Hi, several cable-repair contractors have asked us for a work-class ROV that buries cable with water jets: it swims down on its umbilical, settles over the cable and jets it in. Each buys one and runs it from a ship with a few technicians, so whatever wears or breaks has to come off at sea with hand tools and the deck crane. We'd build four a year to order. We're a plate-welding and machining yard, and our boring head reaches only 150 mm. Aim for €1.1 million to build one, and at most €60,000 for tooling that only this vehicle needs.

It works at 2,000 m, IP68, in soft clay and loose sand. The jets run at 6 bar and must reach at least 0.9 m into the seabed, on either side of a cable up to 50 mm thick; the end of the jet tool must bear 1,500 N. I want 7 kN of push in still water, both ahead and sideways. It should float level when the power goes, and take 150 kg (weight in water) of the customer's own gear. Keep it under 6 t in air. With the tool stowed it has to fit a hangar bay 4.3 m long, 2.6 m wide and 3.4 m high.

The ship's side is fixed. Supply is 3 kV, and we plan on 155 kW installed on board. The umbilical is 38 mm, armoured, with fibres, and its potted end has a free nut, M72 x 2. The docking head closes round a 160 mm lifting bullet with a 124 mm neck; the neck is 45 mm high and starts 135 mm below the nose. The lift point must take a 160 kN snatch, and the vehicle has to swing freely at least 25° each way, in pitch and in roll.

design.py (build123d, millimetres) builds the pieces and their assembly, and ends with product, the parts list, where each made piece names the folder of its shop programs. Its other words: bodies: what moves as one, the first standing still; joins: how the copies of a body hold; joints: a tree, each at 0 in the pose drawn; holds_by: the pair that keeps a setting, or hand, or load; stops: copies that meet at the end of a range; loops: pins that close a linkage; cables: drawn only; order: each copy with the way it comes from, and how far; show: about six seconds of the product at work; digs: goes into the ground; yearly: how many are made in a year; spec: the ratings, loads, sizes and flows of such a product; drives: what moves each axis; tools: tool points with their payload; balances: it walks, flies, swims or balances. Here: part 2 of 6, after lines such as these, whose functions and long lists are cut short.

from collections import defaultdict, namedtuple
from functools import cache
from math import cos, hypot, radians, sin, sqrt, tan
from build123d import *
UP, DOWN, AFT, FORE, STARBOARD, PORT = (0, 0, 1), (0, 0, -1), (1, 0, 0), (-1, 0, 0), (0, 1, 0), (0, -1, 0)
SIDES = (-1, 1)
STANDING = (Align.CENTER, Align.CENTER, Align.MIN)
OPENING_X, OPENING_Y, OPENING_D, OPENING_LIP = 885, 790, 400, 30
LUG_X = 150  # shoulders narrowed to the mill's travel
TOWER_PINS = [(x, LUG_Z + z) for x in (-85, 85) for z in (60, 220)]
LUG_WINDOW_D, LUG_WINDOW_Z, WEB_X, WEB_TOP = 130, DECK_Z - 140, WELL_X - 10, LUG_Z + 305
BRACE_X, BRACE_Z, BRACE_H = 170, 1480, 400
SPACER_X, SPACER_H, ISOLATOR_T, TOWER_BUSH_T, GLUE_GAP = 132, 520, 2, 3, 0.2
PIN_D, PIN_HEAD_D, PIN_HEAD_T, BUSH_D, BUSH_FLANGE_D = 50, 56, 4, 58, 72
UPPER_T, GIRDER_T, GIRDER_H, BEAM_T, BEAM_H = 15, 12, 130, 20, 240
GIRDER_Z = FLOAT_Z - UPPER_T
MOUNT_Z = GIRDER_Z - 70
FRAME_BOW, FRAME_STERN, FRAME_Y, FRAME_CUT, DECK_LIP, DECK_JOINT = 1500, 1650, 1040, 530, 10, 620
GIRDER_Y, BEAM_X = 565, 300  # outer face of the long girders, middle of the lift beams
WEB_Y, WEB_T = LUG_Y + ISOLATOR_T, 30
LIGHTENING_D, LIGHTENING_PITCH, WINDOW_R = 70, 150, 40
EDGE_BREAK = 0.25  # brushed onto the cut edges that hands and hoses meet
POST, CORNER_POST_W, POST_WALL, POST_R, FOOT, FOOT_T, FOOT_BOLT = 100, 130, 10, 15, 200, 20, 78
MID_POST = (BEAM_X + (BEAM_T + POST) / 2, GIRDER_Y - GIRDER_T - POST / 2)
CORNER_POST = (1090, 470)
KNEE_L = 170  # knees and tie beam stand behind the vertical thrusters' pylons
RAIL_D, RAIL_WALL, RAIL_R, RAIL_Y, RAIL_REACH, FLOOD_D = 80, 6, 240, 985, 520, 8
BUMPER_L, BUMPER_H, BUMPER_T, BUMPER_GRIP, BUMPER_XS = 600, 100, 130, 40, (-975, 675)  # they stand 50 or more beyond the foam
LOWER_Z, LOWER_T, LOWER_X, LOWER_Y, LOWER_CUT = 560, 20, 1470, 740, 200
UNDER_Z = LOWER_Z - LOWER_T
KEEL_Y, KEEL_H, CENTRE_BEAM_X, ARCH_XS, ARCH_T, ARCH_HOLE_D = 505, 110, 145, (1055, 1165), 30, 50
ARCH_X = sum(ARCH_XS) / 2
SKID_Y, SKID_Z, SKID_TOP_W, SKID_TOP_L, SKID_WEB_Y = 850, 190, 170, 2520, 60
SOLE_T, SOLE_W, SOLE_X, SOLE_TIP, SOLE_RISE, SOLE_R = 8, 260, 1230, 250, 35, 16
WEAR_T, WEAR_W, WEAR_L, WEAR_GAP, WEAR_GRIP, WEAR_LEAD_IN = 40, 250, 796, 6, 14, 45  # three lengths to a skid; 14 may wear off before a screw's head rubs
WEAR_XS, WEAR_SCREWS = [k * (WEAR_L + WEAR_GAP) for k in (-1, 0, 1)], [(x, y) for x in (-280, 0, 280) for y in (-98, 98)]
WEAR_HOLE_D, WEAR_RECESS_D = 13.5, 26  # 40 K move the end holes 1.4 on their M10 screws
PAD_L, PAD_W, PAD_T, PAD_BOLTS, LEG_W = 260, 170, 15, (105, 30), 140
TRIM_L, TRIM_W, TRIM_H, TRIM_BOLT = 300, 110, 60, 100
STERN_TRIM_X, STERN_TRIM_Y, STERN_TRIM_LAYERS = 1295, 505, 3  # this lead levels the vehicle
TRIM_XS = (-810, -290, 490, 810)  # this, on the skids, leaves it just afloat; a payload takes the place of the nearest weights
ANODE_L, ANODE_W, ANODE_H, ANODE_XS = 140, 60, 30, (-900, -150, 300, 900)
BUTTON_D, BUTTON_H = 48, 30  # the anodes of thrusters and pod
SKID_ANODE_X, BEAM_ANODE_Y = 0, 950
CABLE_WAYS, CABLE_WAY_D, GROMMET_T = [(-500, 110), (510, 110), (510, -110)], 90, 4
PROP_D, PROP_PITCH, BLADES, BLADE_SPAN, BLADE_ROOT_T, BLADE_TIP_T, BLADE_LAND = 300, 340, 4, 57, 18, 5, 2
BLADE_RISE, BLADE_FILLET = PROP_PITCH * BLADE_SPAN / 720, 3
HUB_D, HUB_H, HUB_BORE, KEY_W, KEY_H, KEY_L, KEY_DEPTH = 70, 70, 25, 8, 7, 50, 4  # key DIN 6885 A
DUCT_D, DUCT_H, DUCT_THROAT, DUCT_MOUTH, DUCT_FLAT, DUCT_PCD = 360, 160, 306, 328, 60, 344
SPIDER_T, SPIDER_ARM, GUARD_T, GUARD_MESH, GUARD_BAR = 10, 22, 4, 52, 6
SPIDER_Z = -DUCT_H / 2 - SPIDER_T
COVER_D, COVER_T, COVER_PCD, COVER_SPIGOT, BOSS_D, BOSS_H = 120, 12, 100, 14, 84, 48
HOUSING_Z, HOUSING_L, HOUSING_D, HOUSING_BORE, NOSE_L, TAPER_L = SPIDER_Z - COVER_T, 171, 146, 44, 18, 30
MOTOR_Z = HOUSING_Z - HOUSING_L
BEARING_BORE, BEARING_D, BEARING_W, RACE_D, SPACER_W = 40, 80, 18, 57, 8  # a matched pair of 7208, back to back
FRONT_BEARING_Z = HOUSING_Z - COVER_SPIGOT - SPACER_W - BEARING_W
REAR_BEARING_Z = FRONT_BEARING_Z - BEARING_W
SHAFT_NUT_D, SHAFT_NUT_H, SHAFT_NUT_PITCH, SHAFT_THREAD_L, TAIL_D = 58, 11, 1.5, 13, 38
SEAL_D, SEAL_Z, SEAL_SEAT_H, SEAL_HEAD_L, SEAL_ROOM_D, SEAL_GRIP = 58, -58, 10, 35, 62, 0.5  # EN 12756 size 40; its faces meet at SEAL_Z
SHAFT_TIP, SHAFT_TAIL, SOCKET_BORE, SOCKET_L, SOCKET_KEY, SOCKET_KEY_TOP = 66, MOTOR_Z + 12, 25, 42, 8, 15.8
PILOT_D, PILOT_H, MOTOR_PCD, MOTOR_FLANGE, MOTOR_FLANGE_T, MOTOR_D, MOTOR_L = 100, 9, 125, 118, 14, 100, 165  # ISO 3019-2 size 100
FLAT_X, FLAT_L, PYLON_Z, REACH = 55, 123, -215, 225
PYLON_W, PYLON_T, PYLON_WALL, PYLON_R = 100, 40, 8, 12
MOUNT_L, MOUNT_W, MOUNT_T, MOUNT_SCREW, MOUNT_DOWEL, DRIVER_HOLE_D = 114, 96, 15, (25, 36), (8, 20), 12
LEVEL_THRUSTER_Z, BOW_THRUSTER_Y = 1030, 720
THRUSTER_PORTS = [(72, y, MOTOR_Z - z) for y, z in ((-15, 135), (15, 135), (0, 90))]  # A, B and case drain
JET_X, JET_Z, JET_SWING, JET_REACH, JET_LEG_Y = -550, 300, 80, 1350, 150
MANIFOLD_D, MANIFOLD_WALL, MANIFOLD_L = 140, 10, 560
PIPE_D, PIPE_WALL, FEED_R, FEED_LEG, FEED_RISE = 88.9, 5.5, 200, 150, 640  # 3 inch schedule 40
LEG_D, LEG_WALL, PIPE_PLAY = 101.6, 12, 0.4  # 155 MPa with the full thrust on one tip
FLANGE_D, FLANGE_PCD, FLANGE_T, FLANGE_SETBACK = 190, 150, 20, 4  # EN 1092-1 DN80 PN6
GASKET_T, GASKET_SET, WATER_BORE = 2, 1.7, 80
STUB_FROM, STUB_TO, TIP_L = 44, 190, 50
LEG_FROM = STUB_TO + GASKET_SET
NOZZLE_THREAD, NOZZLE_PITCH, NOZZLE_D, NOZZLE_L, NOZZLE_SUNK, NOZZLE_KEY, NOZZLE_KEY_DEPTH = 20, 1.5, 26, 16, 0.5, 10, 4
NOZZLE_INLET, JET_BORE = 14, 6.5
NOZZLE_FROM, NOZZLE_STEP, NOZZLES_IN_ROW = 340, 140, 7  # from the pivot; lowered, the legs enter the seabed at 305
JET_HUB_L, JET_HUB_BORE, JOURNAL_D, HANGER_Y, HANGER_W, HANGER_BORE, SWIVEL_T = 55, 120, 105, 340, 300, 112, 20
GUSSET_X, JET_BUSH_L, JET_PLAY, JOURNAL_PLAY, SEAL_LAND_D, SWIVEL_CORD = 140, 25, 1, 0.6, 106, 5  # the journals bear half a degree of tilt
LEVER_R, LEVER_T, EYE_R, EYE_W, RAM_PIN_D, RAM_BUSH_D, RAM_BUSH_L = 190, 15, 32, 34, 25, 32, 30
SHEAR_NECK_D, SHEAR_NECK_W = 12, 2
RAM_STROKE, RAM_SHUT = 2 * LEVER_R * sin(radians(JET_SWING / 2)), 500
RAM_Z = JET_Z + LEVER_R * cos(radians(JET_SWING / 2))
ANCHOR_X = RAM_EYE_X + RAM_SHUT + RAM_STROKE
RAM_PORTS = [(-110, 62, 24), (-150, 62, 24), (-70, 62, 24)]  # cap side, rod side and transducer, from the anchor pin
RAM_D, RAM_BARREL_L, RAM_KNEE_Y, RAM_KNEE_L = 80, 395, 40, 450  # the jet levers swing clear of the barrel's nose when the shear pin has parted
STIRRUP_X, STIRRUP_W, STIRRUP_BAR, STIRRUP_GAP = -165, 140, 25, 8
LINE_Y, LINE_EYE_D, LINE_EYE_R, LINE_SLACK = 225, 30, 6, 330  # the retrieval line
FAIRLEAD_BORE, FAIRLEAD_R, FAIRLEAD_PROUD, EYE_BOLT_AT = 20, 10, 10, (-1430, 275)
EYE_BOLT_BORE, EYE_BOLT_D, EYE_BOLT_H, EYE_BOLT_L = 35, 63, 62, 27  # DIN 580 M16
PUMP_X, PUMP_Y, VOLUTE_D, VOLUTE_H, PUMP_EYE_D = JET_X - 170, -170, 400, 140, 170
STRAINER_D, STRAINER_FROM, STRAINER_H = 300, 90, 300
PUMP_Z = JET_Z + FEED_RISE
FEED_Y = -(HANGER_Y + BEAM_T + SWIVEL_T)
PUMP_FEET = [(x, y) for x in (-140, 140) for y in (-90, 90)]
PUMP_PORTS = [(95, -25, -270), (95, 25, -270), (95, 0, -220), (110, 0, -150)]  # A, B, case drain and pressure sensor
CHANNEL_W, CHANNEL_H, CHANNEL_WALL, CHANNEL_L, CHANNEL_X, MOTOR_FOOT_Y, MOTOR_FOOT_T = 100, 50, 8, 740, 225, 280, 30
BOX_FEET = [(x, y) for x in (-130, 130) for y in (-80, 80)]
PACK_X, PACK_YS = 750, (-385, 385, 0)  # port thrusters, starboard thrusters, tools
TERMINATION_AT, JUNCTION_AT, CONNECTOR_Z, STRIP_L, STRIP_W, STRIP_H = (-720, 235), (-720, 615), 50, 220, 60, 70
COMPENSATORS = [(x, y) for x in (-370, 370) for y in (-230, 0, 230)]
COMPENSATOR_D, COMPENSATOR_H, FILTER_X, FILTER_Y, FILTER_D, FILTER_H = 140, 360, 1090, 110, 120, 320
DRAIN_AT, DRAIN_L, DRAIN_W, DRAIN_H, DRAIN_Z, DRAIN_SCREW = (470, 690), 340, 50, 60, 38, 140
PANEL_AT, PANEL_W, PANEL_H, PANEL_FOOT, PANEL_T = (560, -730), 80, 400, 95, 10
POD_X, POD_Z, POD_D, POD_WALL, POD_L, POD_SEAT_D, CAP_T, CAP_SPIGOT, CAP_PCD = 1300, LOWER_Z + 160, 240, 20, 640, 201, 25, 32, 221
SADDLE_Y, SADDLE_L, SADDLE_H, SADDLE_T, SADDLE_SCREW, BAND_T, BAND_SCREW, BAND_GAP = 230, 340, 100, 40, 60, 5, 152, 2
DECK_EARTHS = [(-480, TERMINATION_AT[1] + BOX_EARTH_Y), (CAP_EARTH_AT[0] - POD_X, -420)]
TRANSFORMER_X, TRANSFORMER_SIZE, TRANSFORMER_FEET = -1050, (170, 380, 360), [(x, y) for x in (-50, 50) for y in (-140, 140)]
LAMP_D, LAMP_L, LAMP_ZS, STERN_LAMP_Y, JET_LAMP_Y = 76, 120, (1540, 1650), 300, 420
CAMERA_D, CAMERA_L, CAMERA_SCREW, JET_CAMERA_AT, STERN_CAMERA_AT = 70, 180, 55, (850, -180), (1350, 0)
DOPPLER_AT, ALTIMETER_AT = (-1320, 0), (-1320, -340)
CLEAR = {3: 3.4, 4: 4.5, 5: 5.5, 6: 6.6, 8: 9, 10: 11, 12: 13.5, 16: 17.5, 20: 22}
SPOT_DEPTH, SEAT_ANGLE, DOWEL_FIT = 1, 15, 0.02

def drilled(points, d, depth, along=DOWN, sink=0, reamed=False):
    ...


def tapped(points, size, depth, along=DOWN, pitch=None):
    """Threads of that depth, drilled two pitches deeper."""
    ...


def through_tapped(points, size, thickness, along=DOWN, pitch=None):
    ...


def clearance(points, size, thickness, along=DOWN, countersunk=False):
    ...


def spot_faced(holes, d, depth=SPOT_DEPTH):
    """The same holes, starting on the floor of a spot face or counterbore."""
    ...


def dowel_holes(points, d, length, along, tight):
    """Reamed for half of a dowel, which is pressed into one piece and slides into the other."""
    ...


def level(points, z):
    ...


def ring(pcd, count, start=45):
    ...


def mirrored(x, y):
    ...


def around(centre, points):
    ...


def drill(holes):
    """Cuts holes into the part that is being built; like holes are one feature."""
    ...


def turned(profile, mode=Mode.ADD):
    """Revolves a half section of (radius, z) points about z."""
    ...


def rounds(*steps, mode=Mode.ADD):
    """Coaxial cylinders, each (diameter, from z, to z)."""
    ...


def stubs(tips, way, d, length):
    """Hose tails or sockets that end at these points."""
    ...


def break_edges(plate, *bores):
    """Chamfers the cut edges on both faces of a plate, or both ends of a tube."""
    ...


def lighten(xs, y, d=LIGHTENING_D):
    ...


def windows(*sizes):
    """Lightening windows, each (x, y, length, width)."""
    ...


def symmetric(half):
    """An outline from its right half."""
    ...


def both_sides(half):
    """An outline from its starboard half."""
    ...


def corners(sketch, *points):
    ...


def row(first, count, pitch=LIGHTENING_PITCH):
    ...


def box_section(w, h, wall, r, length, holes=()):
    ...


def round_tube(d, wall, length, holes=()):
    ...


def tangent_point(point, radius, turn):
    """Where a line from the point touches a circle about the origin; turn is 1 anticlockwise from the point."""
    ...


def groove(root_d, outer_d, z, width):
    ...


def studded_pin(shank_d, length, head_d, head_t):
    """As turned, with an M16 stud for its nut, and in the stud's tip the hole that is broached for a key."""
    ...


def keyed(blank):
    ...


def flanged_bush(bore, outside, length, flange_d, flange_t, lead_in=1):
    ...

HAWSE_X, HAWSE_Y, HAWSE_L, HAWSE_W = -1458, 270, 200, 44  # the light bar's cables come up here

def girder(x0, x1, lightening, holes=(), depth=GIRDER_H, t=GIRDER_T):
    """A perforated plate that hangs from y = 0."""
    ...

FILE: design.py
def driver_holes(*xs):
    """A straight driver reaches a thruster's screws through these."""
    return drilled([(x + across, MOUNT_Z - GIRDER_Z + up, GIRDER_T) for x in xs for up, across in mirrored(*MOUNT_SCREW)], DRIVER_HOLE_D, GIRDER_T + 1)


def bumper_holes(*xs):
    return clearance([(x + s * LIGHTENING_PITCH, GIRDER_MID, GIRDER_T) for x in xs for s in SIDES], 10, GIRDER_T)


GIRDER_MID = -GIRDER_H / 2
EDGE_GIRDER_HOLES, END_GIRDER_HOLES = bumper_holes(*BUMPER_XS), bumper_holes(0)
STERN_GIRDER_HOLES = driver_holes(OPENING_X)
BOW_BEAM_HOLES = driver_holes(-BOW_THRUSTER_Y, BOW_THRUSTER_Y)
LIFT_BEAM_HOLES = through_tapped([(s * BEAM_ANODE_Y, GIRDER_MID, BEAM_T) for s in SIDES], 10, BEAM_T)
BEAM_IN, BEAM_OUT = BEAM_X - BEAM_T / 2, BEAM_X + BEAM_T / 2


def make_edge_girder():
    return girder(GIRDER_T - FRAME_BOW, FRAME_STERN - FRAME_CUT, row(-1350, 17), EDGE_GIRDER_HOLES)


def make_bow_girder():
    return girder(GIRDER_T - FRAME_BOW, -BEAM_OUT, row(-1400, 7))


def make_mid_girder():
    return girder(-BEAM_IN, BEAM_IN, row(-150, 3))


def make_stern_girder():
    return girder(BEAM_OUT, FRAME_STERN - FRAME_CUT + FRAME_Y - GIRDER_Y - 1.5 * GIRDER_T, row(OPENING_X - 300, 2) + row(OPENING_X + 150, 4), STERN_GIRDER_HOLES)


def make_corner_girder():
    half = FRAME_CUT / sqrt(2) - 0.75 * GIRDER_T
    return girder(-half, half, row(-225, 4), END_GIRDER_HOLES)


def make_bow_beam():
    return girder(-FRAME_Y, FRAME_Y, [-860, *row(-450, 7), 860], BOW_BEAM_HOLES)


def make_stern_beam():
    return girder(FRAME_CUT - FRAME_Y, FRAME_Y - FRAME_CUT, row(-225, 4), END_GIRDER_HOLES)


def make_tie_beam():
    return girder(GIRDER_T - GIRDER_Y, GIRDER_Y - GIRDER_T, row(-450, 7))


def make_bow_knee():
    with BuildPart() as knee:
        with BuildSketch():
            Polygon((0, 0), (0, -GIRDER_H), (25, -GIRDER_H), (KNEE_L, -25), (KNEE_L, 0), align=None)
        extrude(amount=GIRDER_T)
    return knee.part


def make_lift_web():
    """Hangs between the lift beams, and tapers from them straight up through the deck into the well."""
    with BuildPart() as web:
        with BuildSketch():
            Polygon(*symmetric([(BEAM_IN, -BEAM_H), (BEAM_IN, 0), (WEB_X, 0), (LUG_X, WEB_TOP - GIRDER_Z)]), align=None)
            lighten([0], -BEAM_H / 2, 100)
            with Locations(*around((0, -GIRDER_Z), TOWER_PINS)):
                Circle(BUSH_D / 2 + GLUE_GAP, mode=Mode.SUBTRACT)
        extrude(amount=WEB_T)
    return web.part


def make_web_brace():
    """Two of them box the lift webs in against a sideways pull."""
    with BuildPart() as brace:
        with BuildSketch():
            Rectangle(2 * WEB_Y, BRACE_H)
        extrude(amount=GIRDER_T)
    return brace.part


def make_lift_beam():
    end = FRAME_Y - GIRDER_T
    with BuildPart() as beam:
        with BuildSketch():
            Polygon(*symmetric([(GIRDER_Y + 15, -BEAM_H), (end - 80, -GIRDER_H), (end, -GIRDER_H), (end, 0)]), align=None)
            lighten(symmetric_row(210, 360), -BEAM_H / 2, 100)
            lighten(symmetric_row(690, 840), GIRDER_MID - 10)
        extrude(amount=BEAM_T)
        break_edges(beam)
        drill(LIFT_BEAM_HOLES)
    return beam.part


def symmetric_row(*xs):
    return [s * x for x in xs for s in SIDES]


POST_Z = LOWER_Z + FOOT_T
POST_L = GIRDER_Z - POST_Z
MID_POST_HOLES = drilled([(POST / 2, 0, z) for z in (40, POST_L - 40)], 16, POST_WALL + 1, FORE)  # the posts flood
CORNER_POST_HOLES = MID_POST_HOLES + [h for s in SIDES for h in drilled([(s * POST / 2, y, LEVEL_THRUSTER_Z - POST_Z + z) for y, z in mirrored(*MOUNT_SCREW)],
                                                                        DRIVER_HOLE_D, POST_WALL + 1, (-s, 0, 0))]
POST_FOOT_HOLES = through_tapped(level(mirrored(FOOT_BOLT, FOOT_BOLT), FOOT_T), 16, FOOT_T)


def make_mid_post():
    return box_section(POST, POST, POST_WALL, POST_R, POST_L, MID_POST_HOLES)


def make_corner_post():
    """Wider than the others, to take a thruster's pylon on its x face."""
    return box_section(POST, CORNER_POST_W, POST_WALL, POST_R, POST_L, CORNER_POST_HOLES)


def make_post_foot():
    with BuildPart() as foot:
        with BuildSketch():
            RectangleRounded(FOOT, FOOT, 20)
        extrude(amount=FOOT_T)
        drill(POST_FOOT_HOLES)
    return foot.part


def make_guard_rail():
    with BuildPart() as rail:
        with BuildLine() as path:
            FilletPolyline((0, -RAIL_Y), (-RAIL_REACH, -RAIL_Y), (-RAIL_REACH, RAIL_Y), (0, RAIL_Y), radius=RAIL_R)
        with BuildSketch(Plane((0, -RAIL_Y, 0), z_dir=FORE)):
            Circle(RAIL_D / 2)
            Circle(RAIL_D / 2 - RAIL_WALL, mode=Mode.SUBTRACT)
        sweep(path=path.line)
        drill(GUARD_RAIL_HOLES)
    return rail.part


GUARD_RAIL_HOLES = [h for up in SIDES for h in drilled([(-60, s * RAIL_Y, up * RAIL_D / 2) for s in SIDES], FLOOD_D, RAIL_WALL + 2, (0, 0, -up))]  # the rail floods below and vents above
BUMPER_HOLES = spot_faced(clearance([(s * LIGHTENING_PITCH, 0, BUMPER_T) for s in SIDES], 10, BUMPER_GRIP), 24, BUMPER_T - BUMPER_GRIP)
WEAR_STRIP_HOLES = spot_faced(drilled(level(WEAR_SCREWS, 0), WEAR_HOLE_D, WEAR_GRIP + 1, UP), WEAR_RECESS_D, WEAR_T - WEAR_GRIP)


def sawn_bar(length, width, height, holes):
    with BuildPart() as bar:
        Box(length, width, height, align=STANDING)
        drill(holes)
    return bar.part


def make_bumper():
    return sawn_bar(BUMPER_L, BUMPER_H, BUMPER_T, BUMPER_HOLES)


# ================================================================ lower frame and skids
def post_places():
    """Each post's middle at the lower deck; a corner post's x points out along the diagonal."""
    mid = [Pos(x, y, LOWER_Z) * Rot(Z=0 if x > 0 else 180) for x, y in mirrored(*MID_POST)]
    corner = [Plane((x, y, LOWER_Z), (x / abs(x), y / abs(y), 0), UP).location for x, y in mirrored(*CORNER_POST)]
    return mid, corner


FOOT_SCREWS = [tuple((post * Pos(x, y)).position)[:2] for posts in post_places() for post in posts for x, y in mirrored(FOOT_BOLT, FOOT_BOLT)]
POWER_SCREWS = mirrored(CHANNEL_X, MOTOR_FOOT_Y)
STERN_TRIM_BOLTS = [(STERN_TRIM_X, s * STERN_TRIM_Y + t * TRIM_BOLT) for s in SIDES for t in SIDES]
SADDLES = mirrored(POD_X, SADDLE_Y)
BAND_SCREWS = [(x + s * BAND_SCREW, y) for x, y in SADDLES for s in SIDES]
SADDLE_SCREWS = [(x + s * SADDLE_SCREW, y) for x, y in SADDLES for s in SIDES]
PANEL_FOOT_SCREWS = [(68, s * 22) for s in SIDES]
PANEL_SCREWS = [(PANEL_AT[0] + y, PANEL_AT[1] + x) for x, y in PANEL_FOOT_SCREWS]
BOXES = [(PACK_X, y) for y in PACK_YS] + [TERMINATION_AT, JUNCTION_AT]
BOX_SCREWS = [p for box in BOXES for p in around(box, BOX_FEET)] + around(DRAIN_AT, [(s * DRAIN_SCREW, 0) for s in SIDES])
FILTERS = [(FILTER_X, s * FILTER_Y) for s in SIDES]
UNIT_SCREWS = around((PUMP_X, PUMP_Y), PUMP_FEET) + around((TRANSFORMER_X, 0), TRANSFORMER_FEET) + FILTERS + COMPENSATORS
SENSOR_SCREWS = [(x + s * CAMERA_SCREW, y) for x, y in (JET_CAMERA_AT, STERN_CAMERA_AT) for s in SIDES] + around(DOPPLER_AT, [(0, s * 40) for s in SIDES]) + [ALTIMETER_AT]
LOWER_DECK_HOLES = [hole for kind, points, size in ((through_tapped, [*POWER_SCREWS, *STERN_TRIM_BOLTS, EYE_BOLT_AT], 16), (through_tapped, PANEL_SCREWS, 10), (clearance, FOOT_SCREWS, 16),
                                                    (clearance, UNIT_SCREWS + SADDLE_SCREWS, 12), (clearance, BOX_SCREWS, 10), (clearance, SENSOR_SCREWS, 8))
                    for hole in kind(level(points, LOWER_T), size, LOWER_T)]
DECK_EARTH_HOLES = through_tapped(level(DECK_EARTHS, LOWER_T), 6, LOWER_T)


def make_lower_deck():
    with BuildPart() as deck:
        with BuildSketch():
            Polygon(*both_sides([(-LOWER_X, LOWER_Y - LOWER_CUT), (LOWER_CUT - LOWER_X, LOWER_Y), (LOWER_X - LOWER_CUT, LOWER_Y), (LOWER_X, LOWER_Y - LOWER_CUT)]), align=None)
            windows(*[(OPENING_X - 20, s * LOWER_Y, 320, 240) for s in SIDES], (JET_X, -LOWER_Y, 140, 240))  # thruster wash, feed pipe
            windows(*[(-30, s * 230, 220, 380) for s in SIDES], *[(0, s * 630, 400, 130) for s in SIDES])
            windows(*[(x, y, 120, 110) for x, y in mirrored(POD_X + 40, 125)])
            with Locations(*CABLE_WAYS):
                Circle(CABLE_WAY_D / 2, mode=Mode.SUBTRACT)
        extrude(amount=LOWER_T)
        break_edges(deck)
        drill(LOWER_DECK_HOLES + DECK_EARTH_HOLES)
    return deck.part


KEEL_L = ARCH_XS[0] - ARCH_T / 2
KEEL_GIRDER_HOLES = through_tapped([(x, -KEEL_H / 2, BEAM_T) for x in ANODE_XS], 10, BEAM_T)


def make_keel_girder():
    return girder(-KEEL_L, KEEL_L, [-760, -550, -300, 0, 190, 450, 600, 750], KEEL_GIRDER_HOLES, KEEL_H, BEAM_T)


def make_centre_beam():
    return girder(BEAM_T / 2 - KEEL_Y, KEEL_Y - BEAM_T / 2, symmetric_row(130, 260, 390), depth=KEEL_H, t=BEAM_T)


ARCH_HOLES = clearance([(y, -KEEL_H / 2, ARCH_T) for y in symmetric_row(STERN_LAMP_Y, JET_LAMP_Y)], 10, ARCH_T)  # for the lamps' screws and their key


def make_arch():
    foot, inner, outer = SKID_Z + PAD_T - UNDER_Z, SKID_Y - LEG_W / 2, SKID_Y + LEG_W / 2
    bends = [(KEEL_Y + 60, -KEEL_H), (inner, foot + 60), (outer, foot + 150)]
    with BuildPart() as arch:
        with BuildSketch() as plan:
            Polygon(*symmetric([*bends[:2], (inner, foot), (outer, foot), bends[2], (LOWER_Y, 0)]), align=None)
            fillet(corners(plan, *symmetric(bends)), 80)
            lighten(row(LINE_Y - 4 * LIGHTENING_PITCH, 6), -KEEL_H / 2, ARCH_HOLE_D)
            lighten(symmetric_row(690), -90, 90)
            lighten(symmetric_row(810), -190, 90)
        extrude(amount=ARCH_T)
        break_edges(arch)
        drill(ARCH_HOLES)
    return arch.part


SKID_PAD_HOLES = clearance(level(mirrored(*PAD_BOLTS), PAD_T), 16, PAD_T)


def make_skid_pad():
    with BuildPart() as pad:
        with BuildSketch():
            RectangleRounded(PAD_L, PAD_W, 15)
        extrude(amount=PAD_T)
        break_edges(pad)
        drill(SKID_PAD_HOLES)
    return pad.part


FLANGE_BOLTS = ring(FLANGE_PCD, 4)
JET_HANGER_HOLES = through_tapped(level(FLANGE_BOLTS, BEAM_T), 16, BEAM_T)
HANGER_TOOLING_HOLES = clearance([(x, y, BEAM_T) for x, y in ((-80, 150), (80, 150), (0, -85))], 6, BEAM_T)  # hold it for boring


def make_jet_hanger():
    """About the jet manifold's axis. Its bore centres a swivel, and is wider than that one's O-ring."""
    top, radius = UNDER_Z - JET_Z, FLANGE_D / 2 + 10
    with BuildPart() as hanger:
        with BuildSketch():
            Polygon(*symmetric([tangent_point((HANGER_W / 2, top - KEEL_H), radius, -1), (HANGER_W / 2, top - KEEL_H), (HANGER_W / 2, top)]), align=None)
            Circle(radius)
        extrude(amount=BEAM_T)
        break_edges(hanger)
        drill(drilled([(0, 0, BEAM_T)], HANGER_BORE, BEAM_T + 1, sink=HANGER_BORE + 2) + JET_HANGER_HOLES + HANGER_TOOLING_HOLES)
    return hanger.part


def make_hanger_gusset():
    span = KEEL_Y - BEAM_T / 2 - HANGER_Y - BEAM_T
    with BuildPart() as gusset:
        with BuildSketch():
            Polygon((0, 0), (0, -200), (25, -200), (span, 10 - KEEL_H), (span, 0), align=None)
        extrude(amount=LEVER_T)
        break_edges(gusset)
    return gusset.part


RAM_LUG_HOLES = drilled([(0, 0, LEVER_T)], RAM_PIN_D, LEVER_T + 3, reamed=True)


def make_ram_lug():
    """About the cylinder's anchor pin."""
    back, top = CENTRE_BEAM_X - BEAM_T / 2 - ANCHOR_X, UNDER_Z - RAM_Z
    with BuildPart() as lug:
        with BuildSketch():
            Polygon((-EYE_R, 0), tangent_point((back, top - KEEL_H), EYE_R, -1), (back, top - KEEL_H), (back, top), (-EYE_R, top), align=None)
            Circle(EYE_R)
        extrude(amount=LEVER_T)
        drill(RAM_LUG_HOLES)
    return lug.part


def make_ram_knee():
    """Two of them, behind the centre beam, spread the shear pin's parting load into the deck."""
    with BuildPart() as knee:
        with BuildSketch():
            Polygon((0, 0), (0, -KEEL_H), (25, -KEEL_H), (RAM_KNEE_L, -25), (RAM_KNEE_L, 0), align=None)
        extrude(amount=LEVER_T)
    return knee.part


def make_ram_stirrup():
    """It hangs from y = 0, and catches the cylinder when the shear pin has parted."""
    depth = UNDER_Z - RAM_Z + RAM_D / 2 + STIRRUP_GAP
    with BuildPart() as stirrup:
        with BuildSketch() as plan:
            Rectangle(STIRRUP_W + 2 * STIRRUP_BAR, depth + STIRRUP_BAR, align=(Align.CENTER, Align.MAX))
            Rectangle(STIRRUP_W, depth, align=(Align.CENTER, Align.MAX), mode=Mode.SUBTRACT)
            fillet([v for v in plan.vertices() if v.Y < -1], STIRRUP_BAR)
        extrude(amount=GIRDER_T)
    return stirrup.part


FAIRLEAD_L = ARCH_XS[1] - ARCH_XS[0] + ARCH_T + 2 * FAIRLEAD_PROUD


def make_fairlead():
    """Leads the retrieval line through both bow arches."""
    with BuildPart() as fairlead:
        rounds((ARCH_HOLE_D - PIPE_PLAY, 0, FAIRLEAD_L))
        chamfer(fairlead.edges().filter_by(GeomType.CIRCLE), 1)
        rounds((FAIRLEAD_BORE, 0, FAIRLEAD_L), mode=Mode.SUBTRACT)
        fillet(fairlead.edges().filter_by(GeomType.CIRCLE).group_by(SortBy.RADIUS)[0], FAIRLEAD_R)
    return fairlead.part


def make_eye_bolt():
    with BuildPart() as bolt:
        with Locations((0, 0, EYE_BOLT_H - EYE_BOLT_D / 2)):
            Torus((EYE_BOLT_D + EYE_BOLT_BORE) / 4, (EYE_BOLT_D - EYE_BOLT_BORE) / 4, rotation=(0, 90, 0))
        rounds((EYE_BOLT_D, -2, 0), mode=Mode.SUBTRACT)
        rounds((16, -EYE_BOLT_L, 0), (EYE_BOLT_BORE, 0, 10))
    return bolt.part


SOLE_SCREWS = [p for x in WEAR_XS for p in around((x, 0), WEAR_SCREWS)]
SKID_SOLE_HOLES = clearance(level(SOLE_SCREWS, SOLE_T), 10, SOLE_T)
SKID_BOLTS = [p for s in SIDES for p in around((s * ARCH_X, 0), mirrored(*PAD_BOLTS))]
TRIM_BOLTS = [(x + s * TRIM_BOLT, 0) for x in TRIM_XS for s in SIDES]
SKID_TOP_HOLES = through_tapped(level(SKID_BOLTS + TRIM_BOLTS, BEAM_T), 16, BEAM_T) + through_tapped([(SKID_ANODE_X, 0, BEAM_T)], 10, BEAM_T)
SOLE_KNEE = SOLE_X - SOLE_T * tan(radians(SOLE_RISE / 2))  # where the sole's upper face turns up


def make_skid_sole():
    run, rise = cos(radians(SOLE_RISE)), sin(radians(SOLE_RISE))
    tip = (SOLE_X + SOLE_TIP * run, SOLE_TIP * rise)
    with BuildPart() as sole:
        with BuildSketch(Plane.XZ) as section:
            Polygon(*symmetric([(SOLE_X, 0), tip, (tip[0] - SOLE_T * rise, tip[1] + SOLE_T * run), (SOLE_KNEE, SOLE_T)]), align=None)
            fillet(corners(section, *symmetric([(SOLE_X, 0)])), SOLE_R + SOLE_T)
            fillet(corners(section, *symmetric([(SOLE_KNEE, SOLE_T)])), SOLE_R)
        extrude(amount=SOLE_W / 2, both=True)
        bow, *_, stern = sole.faces().sort_by(Axis.X)
        chamfer(sole.faces().filter_by(Plane.XZ).edges() + bow.edges() + stern.edges(), EDGE_BREAK)
        drill(SKID_SOLE_HOLES)
    return sole.part


SKID_WEB_H = SKID_Z - BEAM_T - WEAR_T - SOLE_T


def make_skid_web():
    nose = SKID_WEB_H - 20
    with BuildPart() as web:
        with BuildSketch() as plan:
            Polygon(*symmetric([(SOLE_KNEE, 0), (SOLE_KNEE + nose / tan(radians(SOLE_RISE)), nose), (SOLE_KNEE + nose / tan(radians(SOLE_RISE)) - 14, SKID_WEB_H)]), align=None)
            fillet(corners(plan, *symmetric([(SOLE_KNEE, 0)])), SOLE_R + 4)
            lighten(row(-1200, 17), SKID_WEB_H / 2)
        extrude(amount=GIRDER_T)
        break_edges(web)
    return web.part


def make_skid_top():
    with BuildPart() as top:
        with BuildSketch():
            RectangleRounded(SKID_TOP_L, SKID_TOP_W, 15)
        extrude(amount=BEAM_T)
        break_edges(top)
        drill(SKID_TOP_HOLES)
    return top.part


def make_wear_strip():
    """Its ends slope, to ride over a deck's seams."""
    with BuildPart() as strip:
        with BuildSketch(Plane.XZ):
            Polygon(*symmetric([(WEAR_L / 2 - WEAR_T * tan(radians(WEAR_LEAD_IN)), 0), (WEAR_L / 2, WEAR_T)]), align=None)
        extrude(amount=WEAR_W / 2, both=True)
        drill(WEAR_STRIP_HOLES)
    return strip.part


def make_trim_weight():
    return sawn_bar(TRIM_L, TRIM_W, TRIM_H, clearance([(s * TRIM_BOLT, 0, TRIM_H) for s in SIDES], 16, TRIM_H))


def grommet(length, width, depth):
    """Lines a hole or slot from z = 0 down, with a lip on top."""
    with BuildPart() as trim:
        for more, amount, mode in ((0, -depth, Mode.ADD), (3 * GROMMET_T, GROMMET_T, Mode.ADD), (-2 * GROMMET_T, depth, Mode.SUBTRACT)):
            with BuildSketch():
                if length > width:
                    SlotOverall(length + more, width + more, rotation=90)
                else:
                    Circle((width + more) / 2)
            extrude(amount=amount, both=mode == Mode.SUBTRACT, mode=mode)
    return trim.part


def make_deck_grommet():
    return grommet(CABLE_WAY_D, CABLE_WAY_D, LOWER_T + 2)


def make_hawse_grommet():
    return grommet(HAWSE_L, HAWSE_W, UPPER_T + 2)


def make_anode():
    with BuildPart() as anode:
        with BuildSketch():
            SlotOverall(ANODE_L, ANODE_W)
        extrude(amount=ANODE_H, taper=10)
        rounds((CLEAR[10], 0, ANODE_H), (22, ANODE_H / 2, ANODE_H), mode=Mode.SUBTRACT)
    return anode.part


def make_button_anode():
    with BuildPart() as anode:
        Cone(BUTTON_D / 2, BUTTON_D / 2 - 3, BUTTON_H, align=STANDING)
        rounds((CLEAR[8], 0, BUTTON_H), (16, BUTTON_H / 2, BUTTON_H), mode=Mode.SUBTRACT)
    return anode.part


# ================================================================ thruster
DUCT_SCREWS, COVER_SCREWS, MOTOR_SCREWS = ring(DUCT_PCD, 4), ring(COVER_PCD, 3, 60), ring(MOTOR_PCD, 4)
DUCT_HOLES = tapped(level(DUCT_SCREWS, DUCT_H / 2), 6, 15) + tapped(level(DUCT_SCREWS, -DUCT_H / 2), 6, 15, UP)
SPIDER_HOLES = clearance(level(DUCT_SCREWS + COVER_SCREWS, SPIDER_T), 6, SPIDER_T)
GUARD_HOLES = clearance(level(DUCT_SCREWS, GUARD_T), 6, GUARD_T)
SEAL_COVER_HOLES = clearance(level(COVER_SCREWS, SPIDER_Z), 6, COVER_T)
BLEED_SPOT = 12
# At the top of the oil room on a vertical thruster, and at its top and bottom on a level one.
COVER_BLEEDS = [h for s in SIDES for h in spot_faced(through_tapped([(0, s * BOSS_D / 2, SEAL_Z - 4)], 6, (BOSS_D - SEAL_ROOM_D) / 2 - SPOT_DEPTH, (0, -s, 0)), BLEED_SPOT)]
MOUNT_SCREWS, MOUNT_DOWELS = mirrored(*MOUNT_SCREW), [(0, s * MOUNT_SCREW[1]) for s in SIDES]  # along the thruster's axis, and across it
HOUSING_END_HOLES = tapped(level(COVER_SCREWS, HOUSING_Z), 6, 16) + tapped(level(MOTOR_SCREWS, MOTOR_Z), 10, 19, UP)

HOUSING_FLAT_HOLES = (tapped([(FLAT_X, y, PYLON_Z + z) for z, y in MOUNT_SCREWS], 10, 21, FORE)
                      + dowel_holes([(FLAT_X, y, PYLON_Z + z) for z, y in MOUNT_DOWELS], *MOUNT_DOWEL, FORE, tight=True))
HOUSING_ANODE_HOLES = spot_faced(tapped([(-HOUSING_D / 2, 0, PYLON_Z)], 8, 18, AFT), BUTTON_D + 2, 5)
PYLON_FLANGE_HOLES = clearance(level(MOUNT_SCREWS, MOUNT_T), 10, MOUNT_T) + drilled(level(MOUNT_DOWELS, MOUNT_T), MOUNT_DOWEL[0] + DOWEL_FIT, MOUNT_T + 3, reamed=True)
PYLON_L = REACH - FLAT_X - MOUNT_T
PYLON_HOLES = drilled([(0, PYLON_T / 2, PYLON_L / 2)], 8, PYLON_T + 1, PORT)  # the pylons flood
COVER_RING_Z, RING_GROOVE = HOUSING_Z - 8, 3.4


def make_duct():
    """A nozzle with like mouths, for thrust both ways."""
    outer, throat, mouth, half = DUCT_D / 2, DUCT_THROAT / 2, DUCT_MOUTH / 2, DUCT_H / 2
    with BuildPart() as duct:
        with BuildSketch(Plane.XZ):
            with BuildLine():
                Polyline((mouth, -half), (outer - 1.5, -half), (outer, 1.5 - half), (outer, half - 1.5), (outer - 1.5, half), (mouth, half))
                Line((throat, -DUCT_FLAT / 2), (throat, DUCT_FLAT / 2))
                for s in SIDES:
                    TangentArc((throat, s * DUCT_FLAT / 2), (mouth, s * half), tangent=(0, s))
            make_face()
        revolve(axis=Axis.Z)
        drill(DUCT_HOLES)
    return duct.part


def make_spider():
    """Carries the duct from the housing, and guards the inner mouth."""
    with BuildPart() as spider:
        with BuildSketch():
            Circle(DUCT_D / 2)
            Circle(DUCT_MOUTH / 2, mode=Mode.SUBTRACT)
            Circle(DUCT_MOUTH / 3 + SPIDER_T)
            Circle(DUCT_MOUTH / 3, mode=Mode.SUBTRACT)
            for angle in (45, 135):
                Rectangle(DUCT_PCD, SPIDER_ARM, rotation=angle)
            Circle(COVER_D / 2)
            Circle(BOSS_D / 2 + 0.3, mode=Mode.SUBTRACT)
        extrude(amount=SPIDER_T)
        break_edges(spider)
        drill(SPIDER_HOLES)
    return spider.part


def make_guard():
    with BuildPart() as guard:
        with BuildSketch():
            with GridLocations(GUARD_MESH, 1, 5, 1):
                Rectangle(GUARD_BAR, DUCT_D)
            with GridLocations(1, 2 * GUARD_MESH - 10, 1, 3):
                Rectangle(DUCT_D, GUARD_BAR)
            Circle(DUCT_PCD / 2, mode=Mode.INTERSECT)
            add(Circle(DUCT_D / 2, mode=Mode.PRIVATE) - Circle(DUCT_MOUTH / 2, mode=Mode.PRIVATE))
        extrude(amount=GUARD_T)
        break_edges(guard)
        drill(GUARD_HOLES)
    return guard.part


def make_thruster_housing():
    outer, seat, bore, pilot = HOUSING_D / 2, BEARING_D / 2, HOUSING_BORE / 2, PILOT_D / 2
    recess = REAR_BEARING_Z - SHAFT_THREAD_L - 2
    with BuildPart() as housing:
        turned([(seat + 1, HOUSING_Z), (COVER_D / 2 - 1, HOUSING_Z), (COVER_D / 2, HOUSING_Z - 1), (COVER_D / 2, HOUSING_Z - NOSE_L), (outer, HOUSING_Z - NOSE_L - TAPER_L),
                (outer, MOTOR_Z + 1), (outer - 1, MOTOR_Z), (pilot + 0.8, MOTOR_Z), (pilot, MOTOR_Z + 1.5),
                (pilot, MOTOR_Z + PILOT_H), (bore, MOTOR_Z + PILOT_H), (bore, recess), (seat - 5, recess), (seat - 5, REAR_BEARING_Z), (seat, REAR_BEARING_Z), (seat, HOUSING_Z - 2)])
        with Locations((FLAT_X, 0, MOTOR_Z)):
            Box(HOUSING_D, HOUSING_D, FLAT_L, align=(Align.MIN, Align.CENTER, Align.MIN), mode=Mode.SUBTRACT)
        drill(HOUSING_END_HOLES + HOUSING_FLAT_HOLES + HOUSING_ANODE_HOLES)
    return housing.part


def make_seal_cover():
    """The seal runs inside it, where the oil's pressure closes the faces and holds the seat against the lip; its boss centres the spider."""
    top, nose, spigot, bore, lip = SPIDER_Z + BOSS_H, HOUSING_Z - COVER_SPIGOT, BEARING_D / 2 - 0.03, BEARING_BORE / 2 + 1.5, SEAL_Z + SEAL_SEAT_H
    with BuildPart() as cover:
        turned([(bore, top), (BOSS_D / 2 - 1, top), (BOSS_D / 2, top - 1), (BOSS_D / 2, SPIDER_Z), (COVER_D / 2 - 0.5, SPIDER_Z), (COVER_D / 2, SPIDER_Z - 0.5),
                (COVER_D / 2, HOUSING_Z), (spigot, HOUSING_Z), (spigot, nose + 1), (spigot - 0.6, nose), (SEAL_ROOM_D / 2 + 1, nose), (SEAL_ROOM_D / 2, nose + 1),
                (SEAL_ROOM_D / 2, SEAL_Z), (SEAL_D / 2 + 0.6, SEAL_Z), (SEAL_D / 2, SEAL_Z + 1.5), (SEAL_D / 2, lip), (bore, lip)])
        groove(BEARING_D - 4, BEARING_D, COVER_RING_Z - RING_GROOVE / 2, RING_GROOVE)
        drill(SEAL_COVER_HOLES + COVER_BLEEDS)
    return cover.part


def make_propeller_shaft():
    seat, land, collar, nose = BEARING_BORE / 2 + 0.005, BEARING_BORE / 2 - 0.05, BEARING_BORE / 2 + 4, HUB_BORE / 2 - 0.015
    front, rear, hub, seal = FRONT_BEARING_Z + BEARING_W, REAR_BEARING_Z + 2, HUB_H / 2, SEAL_Z - SEAL_HEAD_L
    thread, thread_end, tail = BEARING_BORE / 2, REAR_BEARING_Z - SHAFT_THREAD_L, TAIL_D / 2
    with BuildPart() as shaft:
        turned([(0, SHAFT_TIP), (8.5, SHAFT_TIP), (10, SHAFT_TIP - 1.5), (10, hub - 3), (nose - 1, hub - 3), (nose, hub - 4), (nose, -hub), (land - 0.6, -hub), (land, -hub - 1.5),
                (land, seal), (collar, seal), (collar, front), (seat, front), (seat, rear), (thread, rear), (thread, thread_end + 1), (tail, thread_end),
                (tail, SHAFT_TAIL + 1), (tail - 1, SHAFT_TAIL), (0, SHAFT_TAIL)])
        groove(16.4, 20, hub - 3, 5)
        groove(TAIL_D - 0.3, BEARING_BORE, rear - 3, 3)
        rounds((SOCKET_BORE, SHAFT_TAIL, SHAFT_TAIL + SOCKET_L), mode=Mode.SUBTRACT)
        with Locations((0, 0, SHAFT_TAIL)):
            Box(SOCKET_KEY_TOP, SOCKET_KEY, 1.5 * SOCKET_BORE, align=(Align.MIN, Align.CENTER, Align.MIN), mode=Mode.SUBTRACT)
        with BuildSketch(Plane.YZ.offset(HUB_BORE / 2 - KEY_DEPTH)):
            SlotOverall(KEY_L, KEY_W, rotation=90)
        extrude(amount=KEY_H, mode=Mode.SUBTRACT)
    return shaft.part


def make_key():
    with BuildPart() as key:
        with BuildSketch(Plane.YZ.offset(HUB_BORE / 2 - KEY_DEPTH)):
            SlotOverall(KEY_L, KEY_W, rotation=90)
        extrude(amount=KEY_H)
    return key.part


BLADE_XS = (HUB_D / 2 - 11, PROP_D / 2 + 2)
HUB_KEY_TOP = HUB_BORE / 2 + 3.3


def blade_section(x, thickness):
    """A lens along the pitch line, with a land at each edge."""
    half = x * tan(radians(BLADE_SPAN / 2))
    with BuildSketch(Plane.YZ.offset(x), mode=Mode.PRIVATE) as section:
        with BuildLine():
            for s in SIDES:
                Spline((-half, s * BLADE_LAND / 2 - BLADE_RISE), (0, s * thickness / 2), (half, s * BLADE_LAND / 2 + BLADE_RISE))
                Line((s * half, s * BLADE_RISE - BLADE_LAND / 2), (s * half, s * BLADE_RISE + BLADE_LAND / 2))
        make_face()
    return section.sketch


def propeller_casting(stock=0):
    with BuildPart(mode=Mode.PRIVATE) as blade:
        loft([blade_section(x, t) for x, t in zip(BLADE_XS, (BLADE_ROOT_T, BLADE_TIP_T))], ruled=True)
        Cylinder(PROP_D / 2, HUB_H, rotation=(0, 0, 180), mode=Mode.INTERSECT)
    with BuildPart(mode=Mode.PRIVATE) as casting:
        Cylinder(HUB_D / 2, HUB_H + 2 * stock, rotation=(0, 0, 45))
        with PolarLocations(0, BLADES):
            add(blade.part)
        roots = casting.edges().filter_by(GeomType.BSPLINE).filter_by(lambda edge: hypot(edge.center().X, edge.center().Y) < HUB_D / 2 + 1)
        fillet(roots, BLADE_FILLET)
    return casting.part


def make_propeller():
    with BuildPart() as propeller:
        add(propeller_casting())
        Cylinder(HUB_BORE / 2, HUB_H, mode=Mode.SUBTRACT)
        Box(HUB_KEY_TOP, KEY_W, HUB_H, align=(Align.MIN, Align.CENTER, Align.CENTER), mode=Mode.SUBTRACT)
    return propeller.part


def make_pylon():
    return box_section(PYLON_W, PYLON_T, PYLON_WALL, PYLON_R, PYLON_L, PYLON_HOLES)


def make_pylon_flange():
    with BuildPart() as flange:
        with BuildSketch():
            RectangleRounded(MOUNT_L, MOUNT_W, 10)
        extrude(amount=MOUNT_T)
        drill(PYLON_FLANGE_HOLES)
    return flange.part


def make_shaft_nut():
    with BuildPart() as nut:
        with BuildSketch():
            Circle(SHAFT_NUT_D / 2)
            with PolarLocations(SHAFT_NUT_D / 2, 4):
                Rectangle(5, 6, mode=Mode.SUBTRACT)
        extrude(amount=SHAFT_NUT_H - 2)
        rounds((SHAFT_NUT_D - 8, 0, SHAFT_NUT_H))
        rounds((BEARING_BORE, 0, SHAFT_NUT_H), mode=Mode.SUBTRACT)
    return nut.part


def bearing_ring(bore, outside):
    with BuildPart() as race:
        rounds((outside, 0, BEARING_W))
        rounds((bore, 0, BEARING_W), mode=Mode.SUBTRACT)
        chamfer(race.edges().filter_by(GeomType.CIRCLE), 0.6)
    return race.part


def make_bearing_inner():
    return bearing_ring(BEARING_BORE, RACE_D)


def make_bearing_outer():
    return bearing_ring(RACE_D + 0.2, BEARING_D)


def make_bearing_spacer():
    """Faced to suit its thruster, so that the cover nips the outer rings as it seats."""
    return round_tube(BEARING_D - 0.2, 4.9, SPACER_W)


def make_seal_seat():
    return round_tube(SEAL_D + SEAL_GRIP, (SEAL_D - BEARING_BORE - 2) / 2, SEAL_SEAT_H)


def make_seal_head():
    with BuildPart() as head:
        rounds((SEAL_D - 7, -6, 0), (SEAL_D - 2, -SEAL_HEAD_L, -6))
        rounds((BEARING_BORE - SEAL_GRIP, -SEAL_HEAD_L, 0), mode=Mode.SUBTRACT)
    return head.part


MOTOR_RING_Z = MOTOR_Z + 4.2


def make_thruster_motor():
    with BuildPart() as motor:
        with BuildSketch(Plane.XY.offset(MOTOR_Z)):
            RectangleRounded(MOTOR_FLANGE, MOTOR_FLANGE, 15)
        extrude(amount=-MOTOR_FLANGE_T)
        rounds((PILOT_D - 0.04, MOTOR_Z, MOTOR_Z + PILOT_H - 1), (MOTOR_D, MOTOR_Z - MOTOR_L, MOTOR_Z))
        chamfer(motor.edges().sort_by(Axis.Z)[0], 10)
        groove(PILOT_D - 4, PILOT_D - 2, MOTOR_RING_Z - RING_GROOVE / 2, RING_GROOVE)
        stubs(THRUSTER_PORTS[:2], AFT, 24, 70)
        stubs(THRUSTER_PORTS[2:], AFT, 16, 70)
        rounds((SOCKET_BORE + 0.1, MOTOR_Z - 40, MOTOR_Z + PILOT_H), (64.1, MOTOR_Z - 110, MOTOR_Z - 40), mode=Mode.SUBTRACT)
        drill(clearance(level(MOTOR_SCREWS, MOTOR_Z), 10, MOTOR_FLANGE_T))
    return motor.part


def make_thruster_motor_shaft():
    with BuildPart() as shaft:
        rounds((SOCKET_BORE - 0.02, MOTOR_Z - 45, SHAFT_TAIL + 38), (64, MOTOR_Z - 109.9, MOTOR_Z - 40.1))
        with Locations((0, 0, SHAFT_TAIL + 0.5)):
            Box(SOCKET_KEY_TOP - 0.3, SOCKET_KEY, 36, align=(Align.MIN, Align.CENTER, Align.MIN))
    return shaft.part


# ================================================================ jet tool
PIPE_FLANGE_HOLES = clearance(level(FLANGE_BOLTS, FLANGE_T), 16, FLANGE_T)
STUB_FLANGE_HOLES = through_tapped(level(FLANGE_BOLTS, FLANGE_T), 16, FLANGE_T)
SWIVEL_HOLES = clearance(level(FLANGE_BOLTS, SWIVEL_T), 16, SWIVEL_T)
SWIVEL_L, SWIVEL_RING_Z, SWIVEL_RING_D, SWIVEL_GROOVE = BEAM_T + 50, -BEAM_T - 40, SEAL_LAND_D - 1.6 * SWIVEL_CORD, 6.7
JET_BUSH_T = HANGER_Y - MANIFOLD_L / 2 - JET_HUB_L - JET_PLAY
LEG_TUBE_FROM = LEG_FROM + FLANGE_SETBACK
LEG_TUBE_L = round(JET_REACH - TIP_L - LEG_TUBE_FROM)
STUB_HOLE_D, FEED_HOLE_D = LEG_D + PIPE_PLAY, PIPE_D + PIPE_PLAY
NOZZLE_RIM = 1


def nozzle_holes(points, wall, along):
    return [h._replace(sink=NOZZLE_D + 2 * (NOZZLE_SUNK + NOZZLE_RIM)) for h in through_tapped(points, NOZZLE_THREAD, wall, along, NOZZLE_PITCH)]


# Two rows, a quarter turn and half a step apart: one cuts ahead, the other inward under the cable.
JET_LEG_HOLES = (nozzle_holes([(-LEG_D / 2, 0, z) for z in row(NOZZLE_FROM - LEG_TUBE_FROM, NOZZLES_IN_ROW, NOZZLE_STEP)], LEG_WALL + 2, AFT)
                 + nozzle_holes([(0, -LEG_D / 2, z + NOZZLE_STEP / 2) for z in row(NOZZLE_FROM - LEG_TUBE_FROM, NOZZLES_IN_ROW, NOZZLE_STEP)], LEG_WALL + 2, STARBOARD))
LEG_TIP_HOLES = [h._replace(depth=TIP_L + 7) for h in nozzle_holes([(0, 0, TIP_L)], NOZZLE_L, DOWN)]


def make_jet_manifold():
    with BuildPart() as manifold:
        Cylinder(MANIFOLD_D / 2, MANIFOLD_L)
        Cylinder(MANIFOLD_D / 2 - MANIFOLD_WALL, MANIFOLD_L, mode=Mode.SUBTRACT)
        with BuildSketch(Plane.YZ):
            with Locations((0, -JET_LEG_Y), (0, JET_LEG_Y)):
                Circle(STUB_HOLE_D / 2)
        extrude(amount=MANIFOLD_D, mode=Mode.SUBTRACT)
    return manifold.part


def make_manifold_hub():
    """The bush sits in its mouth, and the swivel's O-ring runs on the land behind the bush."""
    bore, land, outer, spigot = JET_HUB_BORE / 2, SEAL_LAND_D / 2, MANIFOLD_D / 2, MANIFOLD_D / 2 - MANIFOLD_WALL - 0.25
    floor = JET_HUB_L - JET_BUSH_L - 0.5
    with BuildPart() as hub:
        turned([(land, -8), (spigot - 1, -8), (spigot, -7), (spigot, 0), (outer, 0), (outer, JET_HUB_L - 1), (outer - 1, JET_HUB_L), (bore + 1, JET_HUB_L), (bore, JET_HUB_L - 1),
                (bore, floor), (land + 1.2, floor), (land, floor - 3)])
    return hub.part


def make_jet_bush():
    """Its flange is shut in between hub and hanger, so it stays when cold water takes up its press."""
    return flanged_bush(JOURNAL_D, JET_HUB_BORE + 0.09, JET_BUSH_L, MANIFOLD_D - 2, JET_BUSH_T, lead_in=2.5)


def make_swivel():
    """The manifold turns on its spigot, and the water passes through it."""
    bore, journal, pilot = WATER_BORE / 2, (JOURNAL_D - JOURNAL_PLAY) / 2, HANGER_BORE / 2 - 0.08
    with BuildPart() as swivel:
        turned([(bore, -SWIVEL_L), (journal - 1, -SWIVEL_L), (journal, 3 - SWIVEL_L), (journal, 1 - BEAM_T), (pilot - 1, 1 - BEAM_T), (pilot, 2 - BEAM_T), (pilot, 0),
                (FLANGE_D / 2, 0), (FLANGE_D / 2, SWIVEL_T - 1), (FLANGE_D / 2 - 1, SWIVEL_T), (bore, SWIVEL_T)])
        groove(SWIVEL_RING_D, JOURNAL_D, SWIVEL_RING_Z - SWIVEL_GROOVE / 2, SWIVEL_GROOVE)
        drill(SWIVEL_HOLES)
    return swivel.part


def plate_flange(bore, holes):
    with BuildPart() as flange:
        with BuildSketch():
            Circle(FLANGE_D / 2)
            Circle(bore / 2, mode=Mode.SUBTRACT)
        extrude(amount=FLANGE_T)
        break_edges(flange)
        drill(holes)
    return flange.part


def make_pipe_flange():
    return plate_flange(FEED_HOLE_D, PIPE_FLANGE_HOLES)


def make_leg_flange():
    return plate_flange(STUB_HOLE_D, PIPE_FLANGE_HOLES)


def make_stub_flange():
    return plate_flange(STUB_HOLE_D, STUB_FLANGE_HOLES)


def make_blank_flange():
    with BuildPart() as flange:
        rounds((FLANGE_D, 0, FLANGE_T))
        drill(PIPE_FLANGE_HOLES)
    return flange.part


def make_flange_gasket():
    with BuildPart() as gasket:
        with BuildSketch():
            Circle(FLANGE_D / 2)
            Circle(FEED_HOLE_D / 2, mode=Mode.SUBTRACT)
            with Locations(*FLANGE_BOLTS):
                Circle(CLEAR[16] / 2, mode=Mode.SUBTRACT)
        extrude(amount=GASKET_T)
    return gasket.part


def make_leg_stub():
    return round_tube(LEG_D, LEG_WALL, STUB_TO - FLANGE_SETBACK - STUB_FROM)


def make_jet_leg():
    return round_tube(LEG_D, LEG_WALL, LEG_TUBE_L, JET_LEG_HOLES)


def make_leg_tip():
    """Closes the leg, and takes its downward nozzle."""
    outer, spigot = LEG_D / 2, LEG_D / 2 - LEG_WALL - 0.25
    with BuildPart() as tip:
        turned([(0, -6), (spigot - 1, -6), (spigot, -5), (spigot, 0), (outer, 0), (outer, 10), (19, TIP_L), (0, TIP_L)])
        drill(LEG_TIP_HOLES)
    return tip.part


def nozzle_blank():
    thread, head, jet = NOZZLE_THREAD / 2, NOZZLE_D / 2, JET_BORE / 2
    with BuildPart(mode=Mode.PRIVATE) as blank:
        turned([(NOZZLE_INLET / 2, -NOZZLE_L), (thread - 1, -NOZZLE_L), (thread, 1 - NOZZLE_L), (thread, thread - head - NOZZLE_RIM), (head, -NOZZLE_RIM), (head, 0),
                (NOZZLE_KEY / 2, 0), (NOZZLE_KEY / 2, -NOZZLE_KEY_DEPTH - 1), (jet, -NOZZLE_KEY_DEPTH - 1), (jet, -NOZZLE_KEY_DEPTH - 3)])
        groove(NOZZLE_THREAD - 2, NOZZLE_THREAD, thread - head - NOZZLE_RIM - 2, 2)
    return blank.part


def make_nozzle():
    """A convergent insert that screws in flush, and is changed when worn or to suit the soil."""
    with BuildPart() as nozzle:
        add(nozzle_blank())
        key_socket(0, NOZZLE_KEY + 0.1, NOZZLE_KEY_DEPTH)
    return nozzle.part


def make_feed_pipe():
    """Out along x, across along y, and back."""
    with BuildPart() as pipe:
        with BuildLine() as path:
            FilletPolyline((0, 0), (FEED_LEG + FEED_R, 0), (FEED_LEG + FEED_R, FEED_RISE), (0, FEED_RISE), radius=FEED_R)
        with BuildSketch(Plane.YZ):
            Circle(PIPE_D / 2)
            Circle(PIPE_D / 2 - PIPE_WALL, mode=Mode.SUBTRACT)
        sweep(path=path.line)
    return pipe.part


JET_LEVER_HOLES = drilled([(0, LEVER_R, LEVER_T)], RAM_PIN_D, LEVER_T + 3, reamed=True)


def lever_plate(holes):
    """About the manifold's axis, pointing along y."""
    foot = 55
    with BuildPart(mode=Mode.PRIVATE) as lever:
        with BuildSketch():
            x, y = tangent_point((foot, 55 - LEVER_R), EYE_R, 1)
            Polygon(*symmetric([(foot, 0), (foot, 55), (x, y + LEVER_R)]), align=None)
            with Locations((0, LEVER_R)):
                Circle(EYE_R)
            Circle(MANIFOLD_D / 2, mode=Mode.SUBTRACT)
        extrude(amount=LEVER_T)
        break_edges(lever)
        drill(holes)
    return lever.part


def make_jet_lever():
    return lever_plate(JET_LEVER_HOLES)


def jet_horn_blank():
    return lever_plate(drilled([(0, LEVER_R, LEVER_T)], LINE_EYE_D, LEVER_T + 1))


def make_jet_horn():
    """The retrieval line is spliced through its rounded eye."""
    with BuildPart() as horn:
        add(jet_horn_blank())
        fillet(horn.edges().filter_by(GeomType.CIRCLE).group_by(SortBy.RADIUS)[0], LINE_EYE_R)
    return horn.part


FORK_Y = EYE_W / 2 + 0.5
RAM_PIN_L, RAM_PIN_HEAD_D, RAM_PIN_HEAD_T = 2 * (FORK_Y + LEVER_T) + 0.3, 34, 6
SHEAR_NECK_ZS = [s * EYE_W / 2 - FORK_Y - LEVER_T for s in SIDES]


def ram_pin_blank():
    return studded_pin(RAM_PIN_D - 0.06, RAM_PIN_L, RAM_PIN_HEAD_D, RAM_PIN_HEAD_T)


def make_ram_pin():
    return keyed(ram_pin_blank())


def make_shear_pin():
    """At the rod's end. It parts at 68 kN, or 7 kN on a leg's tip, if the lowered legs snag while the vehicle backs; the cylinder's whole push is 39% of that.
    Its necks have round roots, and as the key holds it at the stud, the nut's torque doesn't pass through them."""
    with BuildPart() as pin:
        add(make_ram_pin())
        with BuildSketch(Plane.XZ):
            with Locations(*[((SHEAR_NECK_D + RAM_PIN_D) / 2, z) for z in SHEAR_NECK_ZS]):
                SlotOverall(RAM_PIN_D, SHEAR_NECK_W)
        revolve(axis=Axis.Z, mode=Mode.SUBTRACT)
    return pin.part


RAM_BORE_FROM, PISTON_L = 70, 40


def ram_eye(x):
    with BuildSketch(Plane.XZ, mode=Mode.PRIVATE) as eye:
        with Locations((x, 0)):
            Circle(28)
        with Locations((x, 0)):
            Rectangle(45, 36, align=(Align.MIN if x else Align.MAX, Align.CENTER))
            Circle(RAM_BUSH_D / 2, mode=Mode.SUBTRACT)
    extrude(eye.sketch, EYE_W / 2, both=True)


def make_ram_bush():
    return round_tube(RAM_BUSH_D + 0.05, (RAM_BUSH_D + 0.05 - RAM_PIN_D) / 2, RAM_BUSH_L)


def along_ram(d, x0, x1, mode=Mode.ADD):
    with Locations(Plane((-x0, 0, 0), z_dir=FORE)):
        Cylinder(d / 2, x1 - x0, align=STANDING, mode=mode)


def make_ram_barrel():
    """From the anchor pin toward -x, with its load-holding valve."""
    with BuildPart() as barrel:
        ram_eye(0)
        along_ram(RAM_D, 42, RAM_BARREL_L)
        with Locations((-110, 0, 24)):
            Box(120, 84, 44)
        stubs(RAM_PORTS, STARBOARD, 18, 30)
        along_ram(63, RAM_BORE_FROM, RAM_BORE_FROM + PISTON_L + RAM_STROKE, Mode.SUBTRACT)
        along_ram(32.1, RAM_BORE_FROM, RAM_SHUT, Mode.SUBTRACT)
    return barrel.part


def make_ram_rod():
    with BuildPart() as rod:
        ram_eye(-RAM_SHUT - RAM_STROKE)
        along_ram(32, RAM_BORE_FROM + RAM_STROKE, RAM_SHUT + RAM_STROKE - 42)
        along_ram(62.9, RAM_BORE_FROM + RAM_STROKE, RAM_BORE_FROM + RAM_STROKE + PISTON_L)
    return rod.part


PUMP_OUTLET = (JET_X - PUMP_X, FEED_Y - PUMP_Y)
WATER_PUMP_HOLES = (tapped(level(PUMP_FEET, LOWER_Z - PUMP_Z), 12, 28, UP)
                    + through_tapped([(PUMP_OUTLET[0] + x, PUMP_OUTLET[1], z) for x, z in FLANGE_BOLTS], 16, SWIVEL_T, STARBOARD))


def make_water_pump():
    """Strainer, volute, bearing frame and hydraulic motor, about the impeller's middle. It draws from high in the frame, with the lower deck between it and the spoil."""
    half, floor, top = VOLUTE_H / 2, LOWER_Z - PUMP_Z, STRAINER_FROM + STRAINER_H
    outlet = Plane((*PUMP_OUTLET, 0), z_dir=STARBOARD)
    with BuildPart() as pump:
        rounds((VOLUTE_D, -half, half))
        fillet(pump.edges().filter_by(GeomType.CIRCLE), 25)
        rounds((STRAINER_D, STRAINER_FROM, top), (PUMP_EYE_D + 50, half, STRAINER_FROM), (240, -half - 16, -half), (160, -180, -half), (124, -310, -180))
        with Locations(*level(PUMP_FEET, floor)):
            Cylinder(20, 10 - half - floor, align=STANDING)
        with Locations(outlet):
            Cylinder(FLANGE_D / 2, SWIVEL_T, align=STANDING)
            Cylinder(50, -PUMP_OUTLET[1], align=STANDING)
        stubs(PUMP_PORTS[:2], AFT, 28, 60)
        stubs(PUMP_PORTS[2:], AFT, 16, 60)
        rounds((VOLUTE_D - 30, -40, 40), (PUMP_EYE_D, 0, STRAINER_FROM + 4), (STRAINER_D - 8, STRAINER_FROM + 4, top - 4), (40.1, -280, 0), mode=Mode.SUBTRACT)
        with Locations(outlet):
            Cylinder(WATER_BORE / 2 - 2, -PUMP_OUTLET[1], align=STANDING, mode=Mode.SUBTRACT)
        with Locations((0, 0, top - STRAINER_H / 2)):
            with PolarLocations(STRAINER_D / 2, 48, 3):
                Box(20, 8, STRAINER_H - 40, mode=Mode.SUBTRACT)
        drill(WATER_PUMP_HOLES)
    return pump.part


def make_impeller():
    with BuildPart() as impeller:
        rounds((240, -39.8, -28), (40, -279.8, 0))
        with PolarLocations(80, 6):
            Box(80, 8, 60, rotation=(0, 0, 35))
    return impeller.part


# ================================================================ hydraulics
CHANNEL_HOLES = clearance([(0, s * MOTOR_FOOT_Y, CHANNEL_H) for s in SIDES], 16, CHANNEL_WALL)
